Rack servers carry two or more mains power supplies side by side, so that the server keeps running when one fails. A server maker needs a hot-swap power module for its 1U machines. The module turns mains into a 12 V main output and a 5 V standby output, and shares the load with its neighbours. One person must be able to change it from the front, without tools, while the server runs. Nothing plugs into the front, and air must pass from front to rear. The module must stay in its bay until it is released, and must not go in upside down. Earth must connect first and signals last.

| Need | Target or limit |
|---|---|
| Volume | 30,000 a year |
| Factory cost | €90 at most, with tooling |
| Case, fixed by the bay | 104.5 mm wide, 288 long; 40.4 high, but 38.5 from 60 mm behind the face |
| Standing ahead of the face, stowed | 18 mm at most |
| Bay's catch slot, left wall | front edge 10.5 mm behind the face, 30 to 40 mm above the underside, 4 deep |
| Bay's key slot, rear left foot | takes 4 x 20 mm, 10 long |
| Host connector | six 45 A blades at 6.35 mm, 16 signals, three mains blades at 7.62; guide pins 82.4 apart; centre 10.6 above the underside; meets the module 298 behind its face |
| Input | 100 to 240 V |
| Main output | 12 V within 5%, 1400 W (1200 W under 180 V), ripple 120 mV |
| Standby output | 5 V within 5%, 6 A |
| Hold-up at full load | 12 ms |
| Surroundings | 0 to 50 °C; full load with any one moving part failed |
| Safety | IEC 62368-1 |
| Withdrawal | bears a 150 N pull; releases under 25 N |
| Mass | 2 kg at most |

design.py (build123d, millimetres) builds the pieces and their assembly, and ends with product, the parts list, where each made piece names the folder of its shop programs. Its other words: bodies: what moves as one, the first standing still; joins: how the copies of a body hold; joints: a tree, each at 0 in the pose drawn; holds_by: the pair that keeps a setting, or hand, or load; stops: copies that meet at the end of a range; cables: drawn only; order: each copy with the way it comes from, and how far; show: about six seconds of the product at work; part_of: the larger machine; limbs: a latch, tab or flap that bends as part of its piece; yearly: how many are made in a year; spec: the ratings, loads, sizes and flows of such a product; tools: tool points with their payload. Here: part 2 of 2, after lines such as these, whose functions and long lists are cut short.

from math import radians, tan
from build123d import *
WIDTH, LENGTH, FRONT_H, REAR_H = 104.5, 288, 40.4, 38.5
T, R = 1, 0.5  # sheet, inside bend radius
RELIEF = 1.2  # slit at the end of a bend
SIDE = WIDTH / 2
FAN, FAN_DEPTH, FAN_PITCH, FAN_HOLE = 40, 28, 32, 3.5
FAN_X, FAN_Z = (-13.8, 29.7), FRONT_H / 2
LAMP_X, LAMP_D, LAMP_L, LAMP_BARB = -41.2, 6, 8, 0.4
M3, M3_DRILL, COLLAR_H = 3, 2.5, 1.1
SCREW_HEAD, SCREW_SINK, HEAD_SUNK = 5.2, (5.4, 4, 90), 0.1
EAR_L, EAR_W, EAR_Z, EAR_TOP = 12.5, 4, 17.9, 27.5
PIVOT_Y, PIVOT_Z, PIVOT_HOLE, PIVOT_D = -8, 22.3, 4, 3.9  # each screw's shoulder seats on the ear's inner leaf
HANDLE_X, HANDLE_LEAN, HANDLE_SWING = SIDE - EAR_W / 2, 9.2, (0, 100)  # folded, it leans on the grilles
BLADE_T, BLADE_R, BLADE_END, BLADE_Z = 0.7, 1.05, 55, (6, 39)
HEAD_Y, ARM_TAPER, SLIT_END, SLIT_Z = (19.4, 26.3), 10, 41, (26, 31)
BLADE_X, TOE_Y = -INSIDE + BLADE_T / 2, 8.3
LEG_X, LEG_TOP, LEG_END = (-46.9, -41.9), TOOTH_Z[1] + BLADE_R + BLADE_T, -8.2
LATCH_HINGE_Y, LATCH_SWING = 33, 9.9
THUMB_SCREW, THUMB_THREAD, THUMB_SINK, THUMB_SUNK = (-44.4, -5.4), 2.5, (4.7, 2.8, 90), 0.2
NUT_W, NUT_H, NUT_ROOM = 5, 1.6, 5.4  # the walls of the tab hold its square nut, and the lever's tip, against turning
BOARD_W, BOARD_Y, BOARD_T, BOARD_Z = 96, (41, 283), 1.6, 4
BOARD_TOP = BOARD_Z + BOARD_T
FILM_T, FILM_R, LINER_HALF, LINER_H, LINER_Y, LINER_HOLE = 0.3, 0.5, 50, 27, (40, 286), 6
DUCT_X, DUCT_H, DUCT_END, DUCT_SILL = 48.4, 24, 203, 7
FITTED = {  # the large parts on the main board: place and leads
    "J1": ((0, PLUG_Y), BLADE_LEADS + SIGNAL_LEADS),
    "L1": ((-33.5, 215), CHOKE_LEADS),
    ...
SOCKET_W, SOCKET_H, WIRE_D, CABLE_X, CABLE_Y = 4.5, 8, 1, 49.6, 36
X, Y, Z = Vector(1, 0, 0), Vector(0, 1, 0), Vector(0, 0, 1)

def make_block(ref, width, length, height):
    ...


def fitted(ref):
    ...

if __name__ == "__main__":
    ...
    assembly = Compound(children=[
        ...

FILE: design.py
        fitted("J6") * make_block("J6", SOCKET_W, 6, SOCKET_H),  # Lamp connector-1
    ])


def made(folder, material, finish, **more):
    return {"folder": folder, "material": material, "finish": finish, **more}


def bought(name, material, finish, grams, **more):
    return {"bought": name, "material": material, "finish": finish, "grams": grams, **more}

def screw(name, d, pitch, start, length):
    return {"bought": name, "material": "steel", "finish": "zinc steel", "threads": [{"male": True, "d": d, "pitch": pitch, "from": [0, 0, -start], "to": [0, 0, -length]}]}


def copies(name, first, last):
    return [f"{name}-{k}" for k in range(first, last + 1)]


def put(names, way=None, travel=40):
    return {"put": [names] if isinstance(names, str) else names, **({"from": list(way), "travel": travel} if way else {})}


def wires(ref, way, z, colours):
    """Wires that go one way from their unit to the right wall, run along it in the liner's duct and drop into their connector."""
    (x, y), pins = FITTED[ref]
    for k, (colour, (_, dy, _)) in enumerate(zip(colours, pins)):
        rise = Z * k * WIRE_D
        along = [((CABLE_X - 5, CABLE_Y, z), X), ((CABLE_X, LINER_Y[0], z), Y), ((CABLE_X, DUCT_END, z), Y), ((CABLE_X, y - 16, z), Y)]
        stops = [*[(Vector(at) + rise, heading) for at, heading in way + along], (Vector(x + 1, y + dy - 4, BOARD_TOP + SOCKET_H + 5) + rise, Y), (Vector(x, y + dy, BOARD_TOP + SOCKET_H), -Z)]
        yield {"d": WIRE_D, "finish": f"{colour} plastic", "through": [["case", list(at), list(heading)] for at, heading in stops]}


FAN_WIRES = ("black", "red", "yellow", "blue")
FAN_UNIT = "fan 40 x 28 12 V 11 W 28 CFM 750 Pa, four-wire, sleeved leads, ball bearings"
LAMP_UNIT = "panel LED 3 mm green and amber, 2 V 10 mA, in a 6 mm snap-in holder with sleeved leads"
CONNECTOR = "power-blade connector, right-angle header: 6 x 45 A, 16 signals, 3 x 20 A 250 V mains"
ALL_BARS = copies("Busbar", 1, 2) + copies("Short busbar", 1, 3)
SOLDERED = [*copies("Filter choke", 1, 2), "Boost choke-1", *copies("Bulk capacitor", 1, 2), "Gate transformer-1", "Resonant choke-1",
            "Standby transformer-1", *copies("Output capacitor", 1, 2), *ALL_BARS, *copies("Fan connector", 1, 2), "Lamp connector-1"]
DEVICES = ["Bridge rectifier-1", "Boost MOSFET-1", "Boost diode-1", *copies("Power MOSFET", 1, 2)]
CARDS = ("Primary", "Control")

product = {
    "name": "1U redundant server power module, 1400 W",
    "yearly": 30000,
    "pieces": {
        "Tray": made("tray", "steel DC01", "zinc steel"),
        "Cover": made("cover", "steel DC01", "zinc steel"),
        "Front panel": made("front_panel", "steel DC01", "zinc steel"),
        "Fan bracket": made("fan_bracket", "steel DC01", "zinc steel"),
        "Handle": made("handle", "structural steel S355", "zinc steel"),
        "Latch blade": made("latch_blade", "stainless steel 420", "stainless steel", flexible=True),
        "Thumb tab": made("thumb_tab", "PC-ABS V0", "#8a3a44 plastic"),
        "Fan boot": made("fan_boot", "rubber EPDM", "black rubber"),
        "Lower liner": made("lower_liner", "PC V0", "black plastic", flexible=True),
        "Upper liner": made("upper_liner", "PC V0", "black plastic", flexible=True),
        "Thermal pad": made("thermal_pad", "silicone", "grey rubber"),
        "Gap pad": made("gap_pad", "silicone", "grey rubber"),
        "Switch sink": made("switch_sink", "aluminium 6063-T6", "aluminium"),
        "Busbar": made("busbar", "copper", "tin"),
        "Short busbar": made("short_busbar", "copper", "tin"),
        "Main board": made("main_board", "FR4", "green"),
        "Primary card": made("primary_card", "FR4", "green"),
        "Control card": made("control_card", "FR4", "green"),
        "Fan frame": bought(FAN_UNIT, "PBT-GF30 V0", "black plastic", 32),
        "Fan rotor": bought(FAN_UNIT, "PBT-GF30 V0, on a steel ring magnet", "#303032 plastic", 20),
        "Lamp holder": bought(LAMP_UNIT, "PA6 V0", "black plastic", 0.2),
        "Status LED": bought(LAMP_UNIT, "epoxy", "clear", 0.1),
        "Fan pin": bought("push-in fan pin for a 3.5 hole, 5.5 long, ribbed shank, flush head", "PA6 V0", "white plastic", 0.06),
        "Case screw": screw("countersunk screw M3 x 4, small undercut head, cross recess, locking patch", M3, 0.5, 0.9, 4),
        "Pivot screw": screw("countersunk shoulder screw M3 x 5, shoulder 3.9 to 2.9 deep, cross recess, locking patch", M3, 0.5, EAR_W - T - HEAD_SUNK, 5),
        "Wave washer": bought("single-wave spring washer 4.1 x 7.4 x 0.25, 0.8 high when free, 35 N at 0.5", "stainless steel 301", "stainless steel", 0.06, flexible=True),
        "Tab screw": screw("countersunk screw M2.5 x 4, undercut head, cross recess, locking patch", THUMB_THREAD, 0.45, 0.9, 4),
        "Tab nut": bought("square thin nut DIN 562 M2.5", "steel", "zinc steel", 0.25, threads=[{"male": False, "d": THUMB_THREAD, "pitch": 0.45, "from": [0, 0, 0], "to": [0, 0, NUT_H]}]),
        "Board screw": {"bought": "ISO7045 M3x5"},
        "Long screw": {"bought": "ISO7045 M3x10"},
        "Sink screw": screw("wafer head screw M3 x 6, cross recess, locking patch", M3, 0.5, 0, 6),
        "Lock washer": bought("toothed lock washer DIN 6798 A 3.2", "spring steel", "zinc steel", 0.06),

        "Conical washer": bought("conical spring washer DIN 6796 3", "spring steel", "zinc steel", 0.14),
        "Panel rivet": bought("hollow blind rivet 4 x 3, countersunk, pull-through, steel", "zinc steel", "zinc steel", 0.15, set=True),

        "Latch rivet": bought("hollow blind rivet 2.4 x 2.5, countersunk, pull-through, steel", "zinc steel", "zinc steel", 0.08, set=True),
        "Standoff": {"bought": "STANDOFF M3x4"},
        "Connector housing": bought(CONNECTOR, "PA6-GF30 V0", "black plastic", 28),
        "Connector contacts": bought(CONNECTOR, "copper alloy", "gold", 12),
        "Primary header": bought("right-angle pin header 1 x 17, 2 mm", "PBT-GF30 V0, brass pins", "black plastic", 1),
        "Control header": bought("right-angle pin header 1 x 29, 2 mm", "PBT-GF30 V0, brass pins", "black plastic", 2),
        "Fan connector": bought("wire-to-board header with plug, 4 ways, 2 mm", "PA6 V0, brass pins", "white plastic", 0.5),
        "Lamp connector": bought("wire-to-board header with plug, 2 ways, 2 mm", "PA6 V0, brass pins", "white plastic", 0.3),
        # the losses are those at full load on the lowest mains
        "Filter choke": bought("common-mode choke 2 x 2 mH 16 A, ring 26 x 16, 2 W", "copper wire on ferrite", "copper", 28),
        "Boost choke": bought("boost choke 250 uH 16 A, 26 A peak, powder ring 29 x 22, 9 W", "copper wire on iron powder", "copper", 75),
        "Resonant choke": bought("resonant choke 11 uH 10 A, 26 A peak, PQ20, core taped for basic insulation, 3 W", "copper litz in ferrite", "dark grey plastic", 22),
        "Main transformer": bought("LLC transformer 16:1:1, primary 66 uH, taped PQ40 core ground to 27 high, three strip tabs, 100 kHz, reinforced insulation, 14 W loss", "copper litz and strip in ferrite", "dark grey plastic", 150),
        "Standby transformer": bought("flyback transformer EE22, 5 V 6 A, 11 V 0.5 A and 15 V bias, reinforced insulation, 1.5 W loss", "copper wire in ferrite", "#d8b830 plastic", 20),
        "Gate transformer": bought("gate-drive transformer 1:1:1, secondaries in antiphase, EP13", "copper wire in ferrite", "dark grey plastic", 5),
        "Bulk capacitor": bought("electrolytic capacitor 390 uF 450 V 105 C, 25 x 50, terminals bent for lying and cropped", "aluminium", "#3a2a20 plastic", 38),
        "Output capacitor": bought("polymer capacitor 270 uF 16 V 105 C, 11 mohm, 8 x 12, radial, leads cropped", "aluminium", "aluminium", 1.5),
        "Bridge rectifier": bought("bridge rectifier GBJ 800 V 25 A, 22 W loss", "epoxy", "black plastic", 7),
        "Boost diode": bought("silicon carbide diode TO-247 650 V 20 A, 6 W loss", "epoxy on copper", "black plastic", 6),
        "Boost MOSFET": bought("MOSFET TO-247 650 V 45 mohm, 18 W loss", "epoxy on copper", "black plastic", 6),
        "Power MOSFET": bought("MOSFET TO-247 650 V 45 mohm, fast body diode, 5 W loss", "epoxy on copper", "black plastic", 6),
    },
    "bodies": {"case": [], "handle": ["Handle-1"], "left rotor": ["Fan rotor-1"], "right rotor": ["Fan rotor-2"]},
    "joins": [
        *[[name, "Tray-1", "press"] for name in copies("Standoff", 1, 10)],  # the standoffs are clinched: the sheet flows into their groove
        *[[f"Fan pin-{k}", f"Fan frame-{k}", "press"] for k in (1, 2)],
        ["Lamp holder-1", "Front panel-1", "snap"],
        *[[f"Fan boot-{k}", f"Fan frame-{k}", "clamp"] for k in (1, 2)],
        ["Lower liner-1", "Tray-1", "glue"],
        ["Upper liner-1", "Cover-1", "glue"],
        *[[name, "Main board-1", "glue"] for name in ("Boost choke-1", "Main transformer-1", *copies("Bulk capacitor", 1, 2))],
        *[[name, "Main transformer-1", "solder"] for name in ("Busbar-1", *copies("Short busbar", 1, 2))],
        *[[name, "Main board-1", "solder"] for name in SOLDERED + DEVICES + ["Main transformer-1", "Connector contacts-1", "Primary header-1", "Control header-1"]],
        *[[f"{card} header-1", f"{card} card-1", "solder"] for card in CARDS],
    ],
    "joints": [
        {"name": "handle", "type": "hinge", "on": "case", "moves": "handle", "at": [0, PIVOT_Y, PIVOT_Z], "axis": [-1, 0, 0], "range": HANDLE_SWING, "holds_by": ["Wave washer-1", "Handle-1"]},
        *[{"name": f"{side} fan", "type": "hinge", "on": "case", "moves": f"{side} rotor", "at": [x, 0, FAN_Z], "axis": [0, 1, 0]} for side, x in zip(("left", "right"), FAN_X)],
    ],
    "limbs": [{"name": "latch", "of": "Latch blade-1", "box": [[-SIDE - 3, LEG_END - 1, BLADE_Z[0] - 1], [LEG_X[1] + 1, HEAD_Y[1] + RELIEF / 2, FRONT_H]],
               "at": [BLADE_X, LATCH_HINGE_Y, sum(BLADE_Z) / 2], "axis": [0, 0, 1], "range": [0, LATCH_SWING], "with": ["Thumb tab-1", "Tab screw-1", "Tab nut-1"]}],
    "stops": [
        *[{"joint": "handle", "at": angle, "between": ["Handle-1", stop]} for angle, stop in zip(HANDLE_SWING, ("Front panel-1", "Tray-1"))],
        {"joint": "latch", "at": LATCH_SWING, "between": ["latch", "Front panel-1"]},
    ],
    "cables": [  # each unit's wires run in one insulating sleeve, which is not drawn
        *wires("J4", [((FAN_X[1] + 2, T + FAN_DEPTH, 13), Y)], 13, FAN_WIRES),
        *wires("J5", [((FAN_X[0] + 6, T + FAN_DEPTH, 17), Y), ((2, CABLE_Y, 17), X)], 17, FAN_WIRES),
        *wires("J6", [((LAMP_X, LAMP_L, FAN_Z - WIRE_D / 2), Y), ((-48, 29, 21), Y), ((-42, CABLE_Y, 21), X)], 21, ("orange", "white")),
    ],
    "order": [
        put("Tray-1"), put(copies("Standoff", 1, 10), -Z, 10),
        {"group": "face", "steps": [put("Front panel-1"), put(["Lamp holder-1", "Status LED-1"], -Y, 15)]},
        put("@face", Z, 50), put(copies("Panel rivet", 1, 2), -X, 10), put(copies("Panel rivet", 3, 4), X, 10),
        {"put": ["Latch blade-1"], "path": [[4.2, 0, 0], [0, 0, FRONT_H]]}, put(copies("Latch rivet", 1, 2), -X, 10),
        {"group": "fan unit", "steps": [put("Fan bracket-1"), put(copies("Fan boot", 1, 2), -Y, 15), *[put([f"Fan frame-{k}", f"Fan rotor-{k}"], -Y) for k in (1, 2)]]},
        put("@fan unit", Z, 50), put(copies("Case screw", 10, 11), X, 10), put(copies("Fan pin", 1, 2), -Y, 10),
        {"put": ["Lower liner-1"], "path": [[0, 0, BOARD_Z - T + 0.2], [0, LENGTH, 0]]}, put(copies("Gap pad", 1, 2), Z),
        {"group": "sink", "steps": [put("Switch sink-1"), put(copies("Thermal pad", 1, 4), X, 10), put(DEVICES, X, 10),
                                    put(copies("Conical washer", 1, 5), X, 10), put(copies("Long screw", 3, 7), X, 15)]},
        *[{"group": card, "steps": [put(f"{card} card-1"), put(f"{card} header-1", -X, 10)]} for card in CARDS],
        {"group": "converter", "steps": [
            put("Main board-1"), put("@sink", Z), put(copies("Sink screw", 1, 3), -Z, 10), put(SOLDERED, Z), put("Main transformer-1", Z),
            *[put(f"@{card}", Z) for card in CARDS], put(["Connector housing-1", "Connector contacts-1"], Z)]},
        put("@converter", Z, 50), put(copies("Lock washer", 1, 10), Z), put(copies("Board screw", 1, 8) + copies("Long screw", 1, 2), Z),
        {"group": "lid", "steps": [put("Cover-1"), put("Upper liner-1", -Z, 20)]},
        put("@lid", Z), put(copies("Case screw", 1, 3), -X, 10), put(copies("Case screw", 4, 6), X, 10), put(copies("Case screw", 7, 9), Z, 10),
        put("Thumb tab-1", Z, 15), put("Tab nut-1", -Z, 8), put("Tab screw-1", Z, 10),
        put("Handle-1", -Y, 20), put(copies("Wave washer", 1, 2), -Y, 15), put("Pivot screw-1", -X, 10), put("Pivot screw-2", X, 10),
    ],
    "show": [
        {"light": True, "move": {"left fan": 1080, "right fan": 1080}, "seconds": 2, "steady": True},
        {"move": {"handle": 90 + HANDLE_LEAN}, "seconds": 1.2},
        {"move": {"latch": LATCH_SWING}, "seconds": 0.8},
        {"move": {"latch": 0}, "seconds": 0.6},
        {"move": {"handle": 0}, "seconds": 1.2},
    ],
    "part_of": "1U server",
    "spec": {
        "size": [WIDTH, None, FRONT_H], "volts": 230, "watts": 1400, "grams": 1670,  # it takes 100 to 240 V, and gives 1200 W under 180 V
        "mates": [["Fan frame-1", "fan 40"]],
        "swap": {"pull": [0, -1, 0], "grip": "Handle-1", "release": "latch", "tools": False},
        "air": {"in": [0, -1, 0], "watts": 140, "rise": 20},
        "amps": dict(zip(ALL_BARS, (117, 117, 92, 92, 117))),
        "loads": [{"on": "Handle-1", "newtons": 150, "way": [0, -1, 0]}],
    },
}
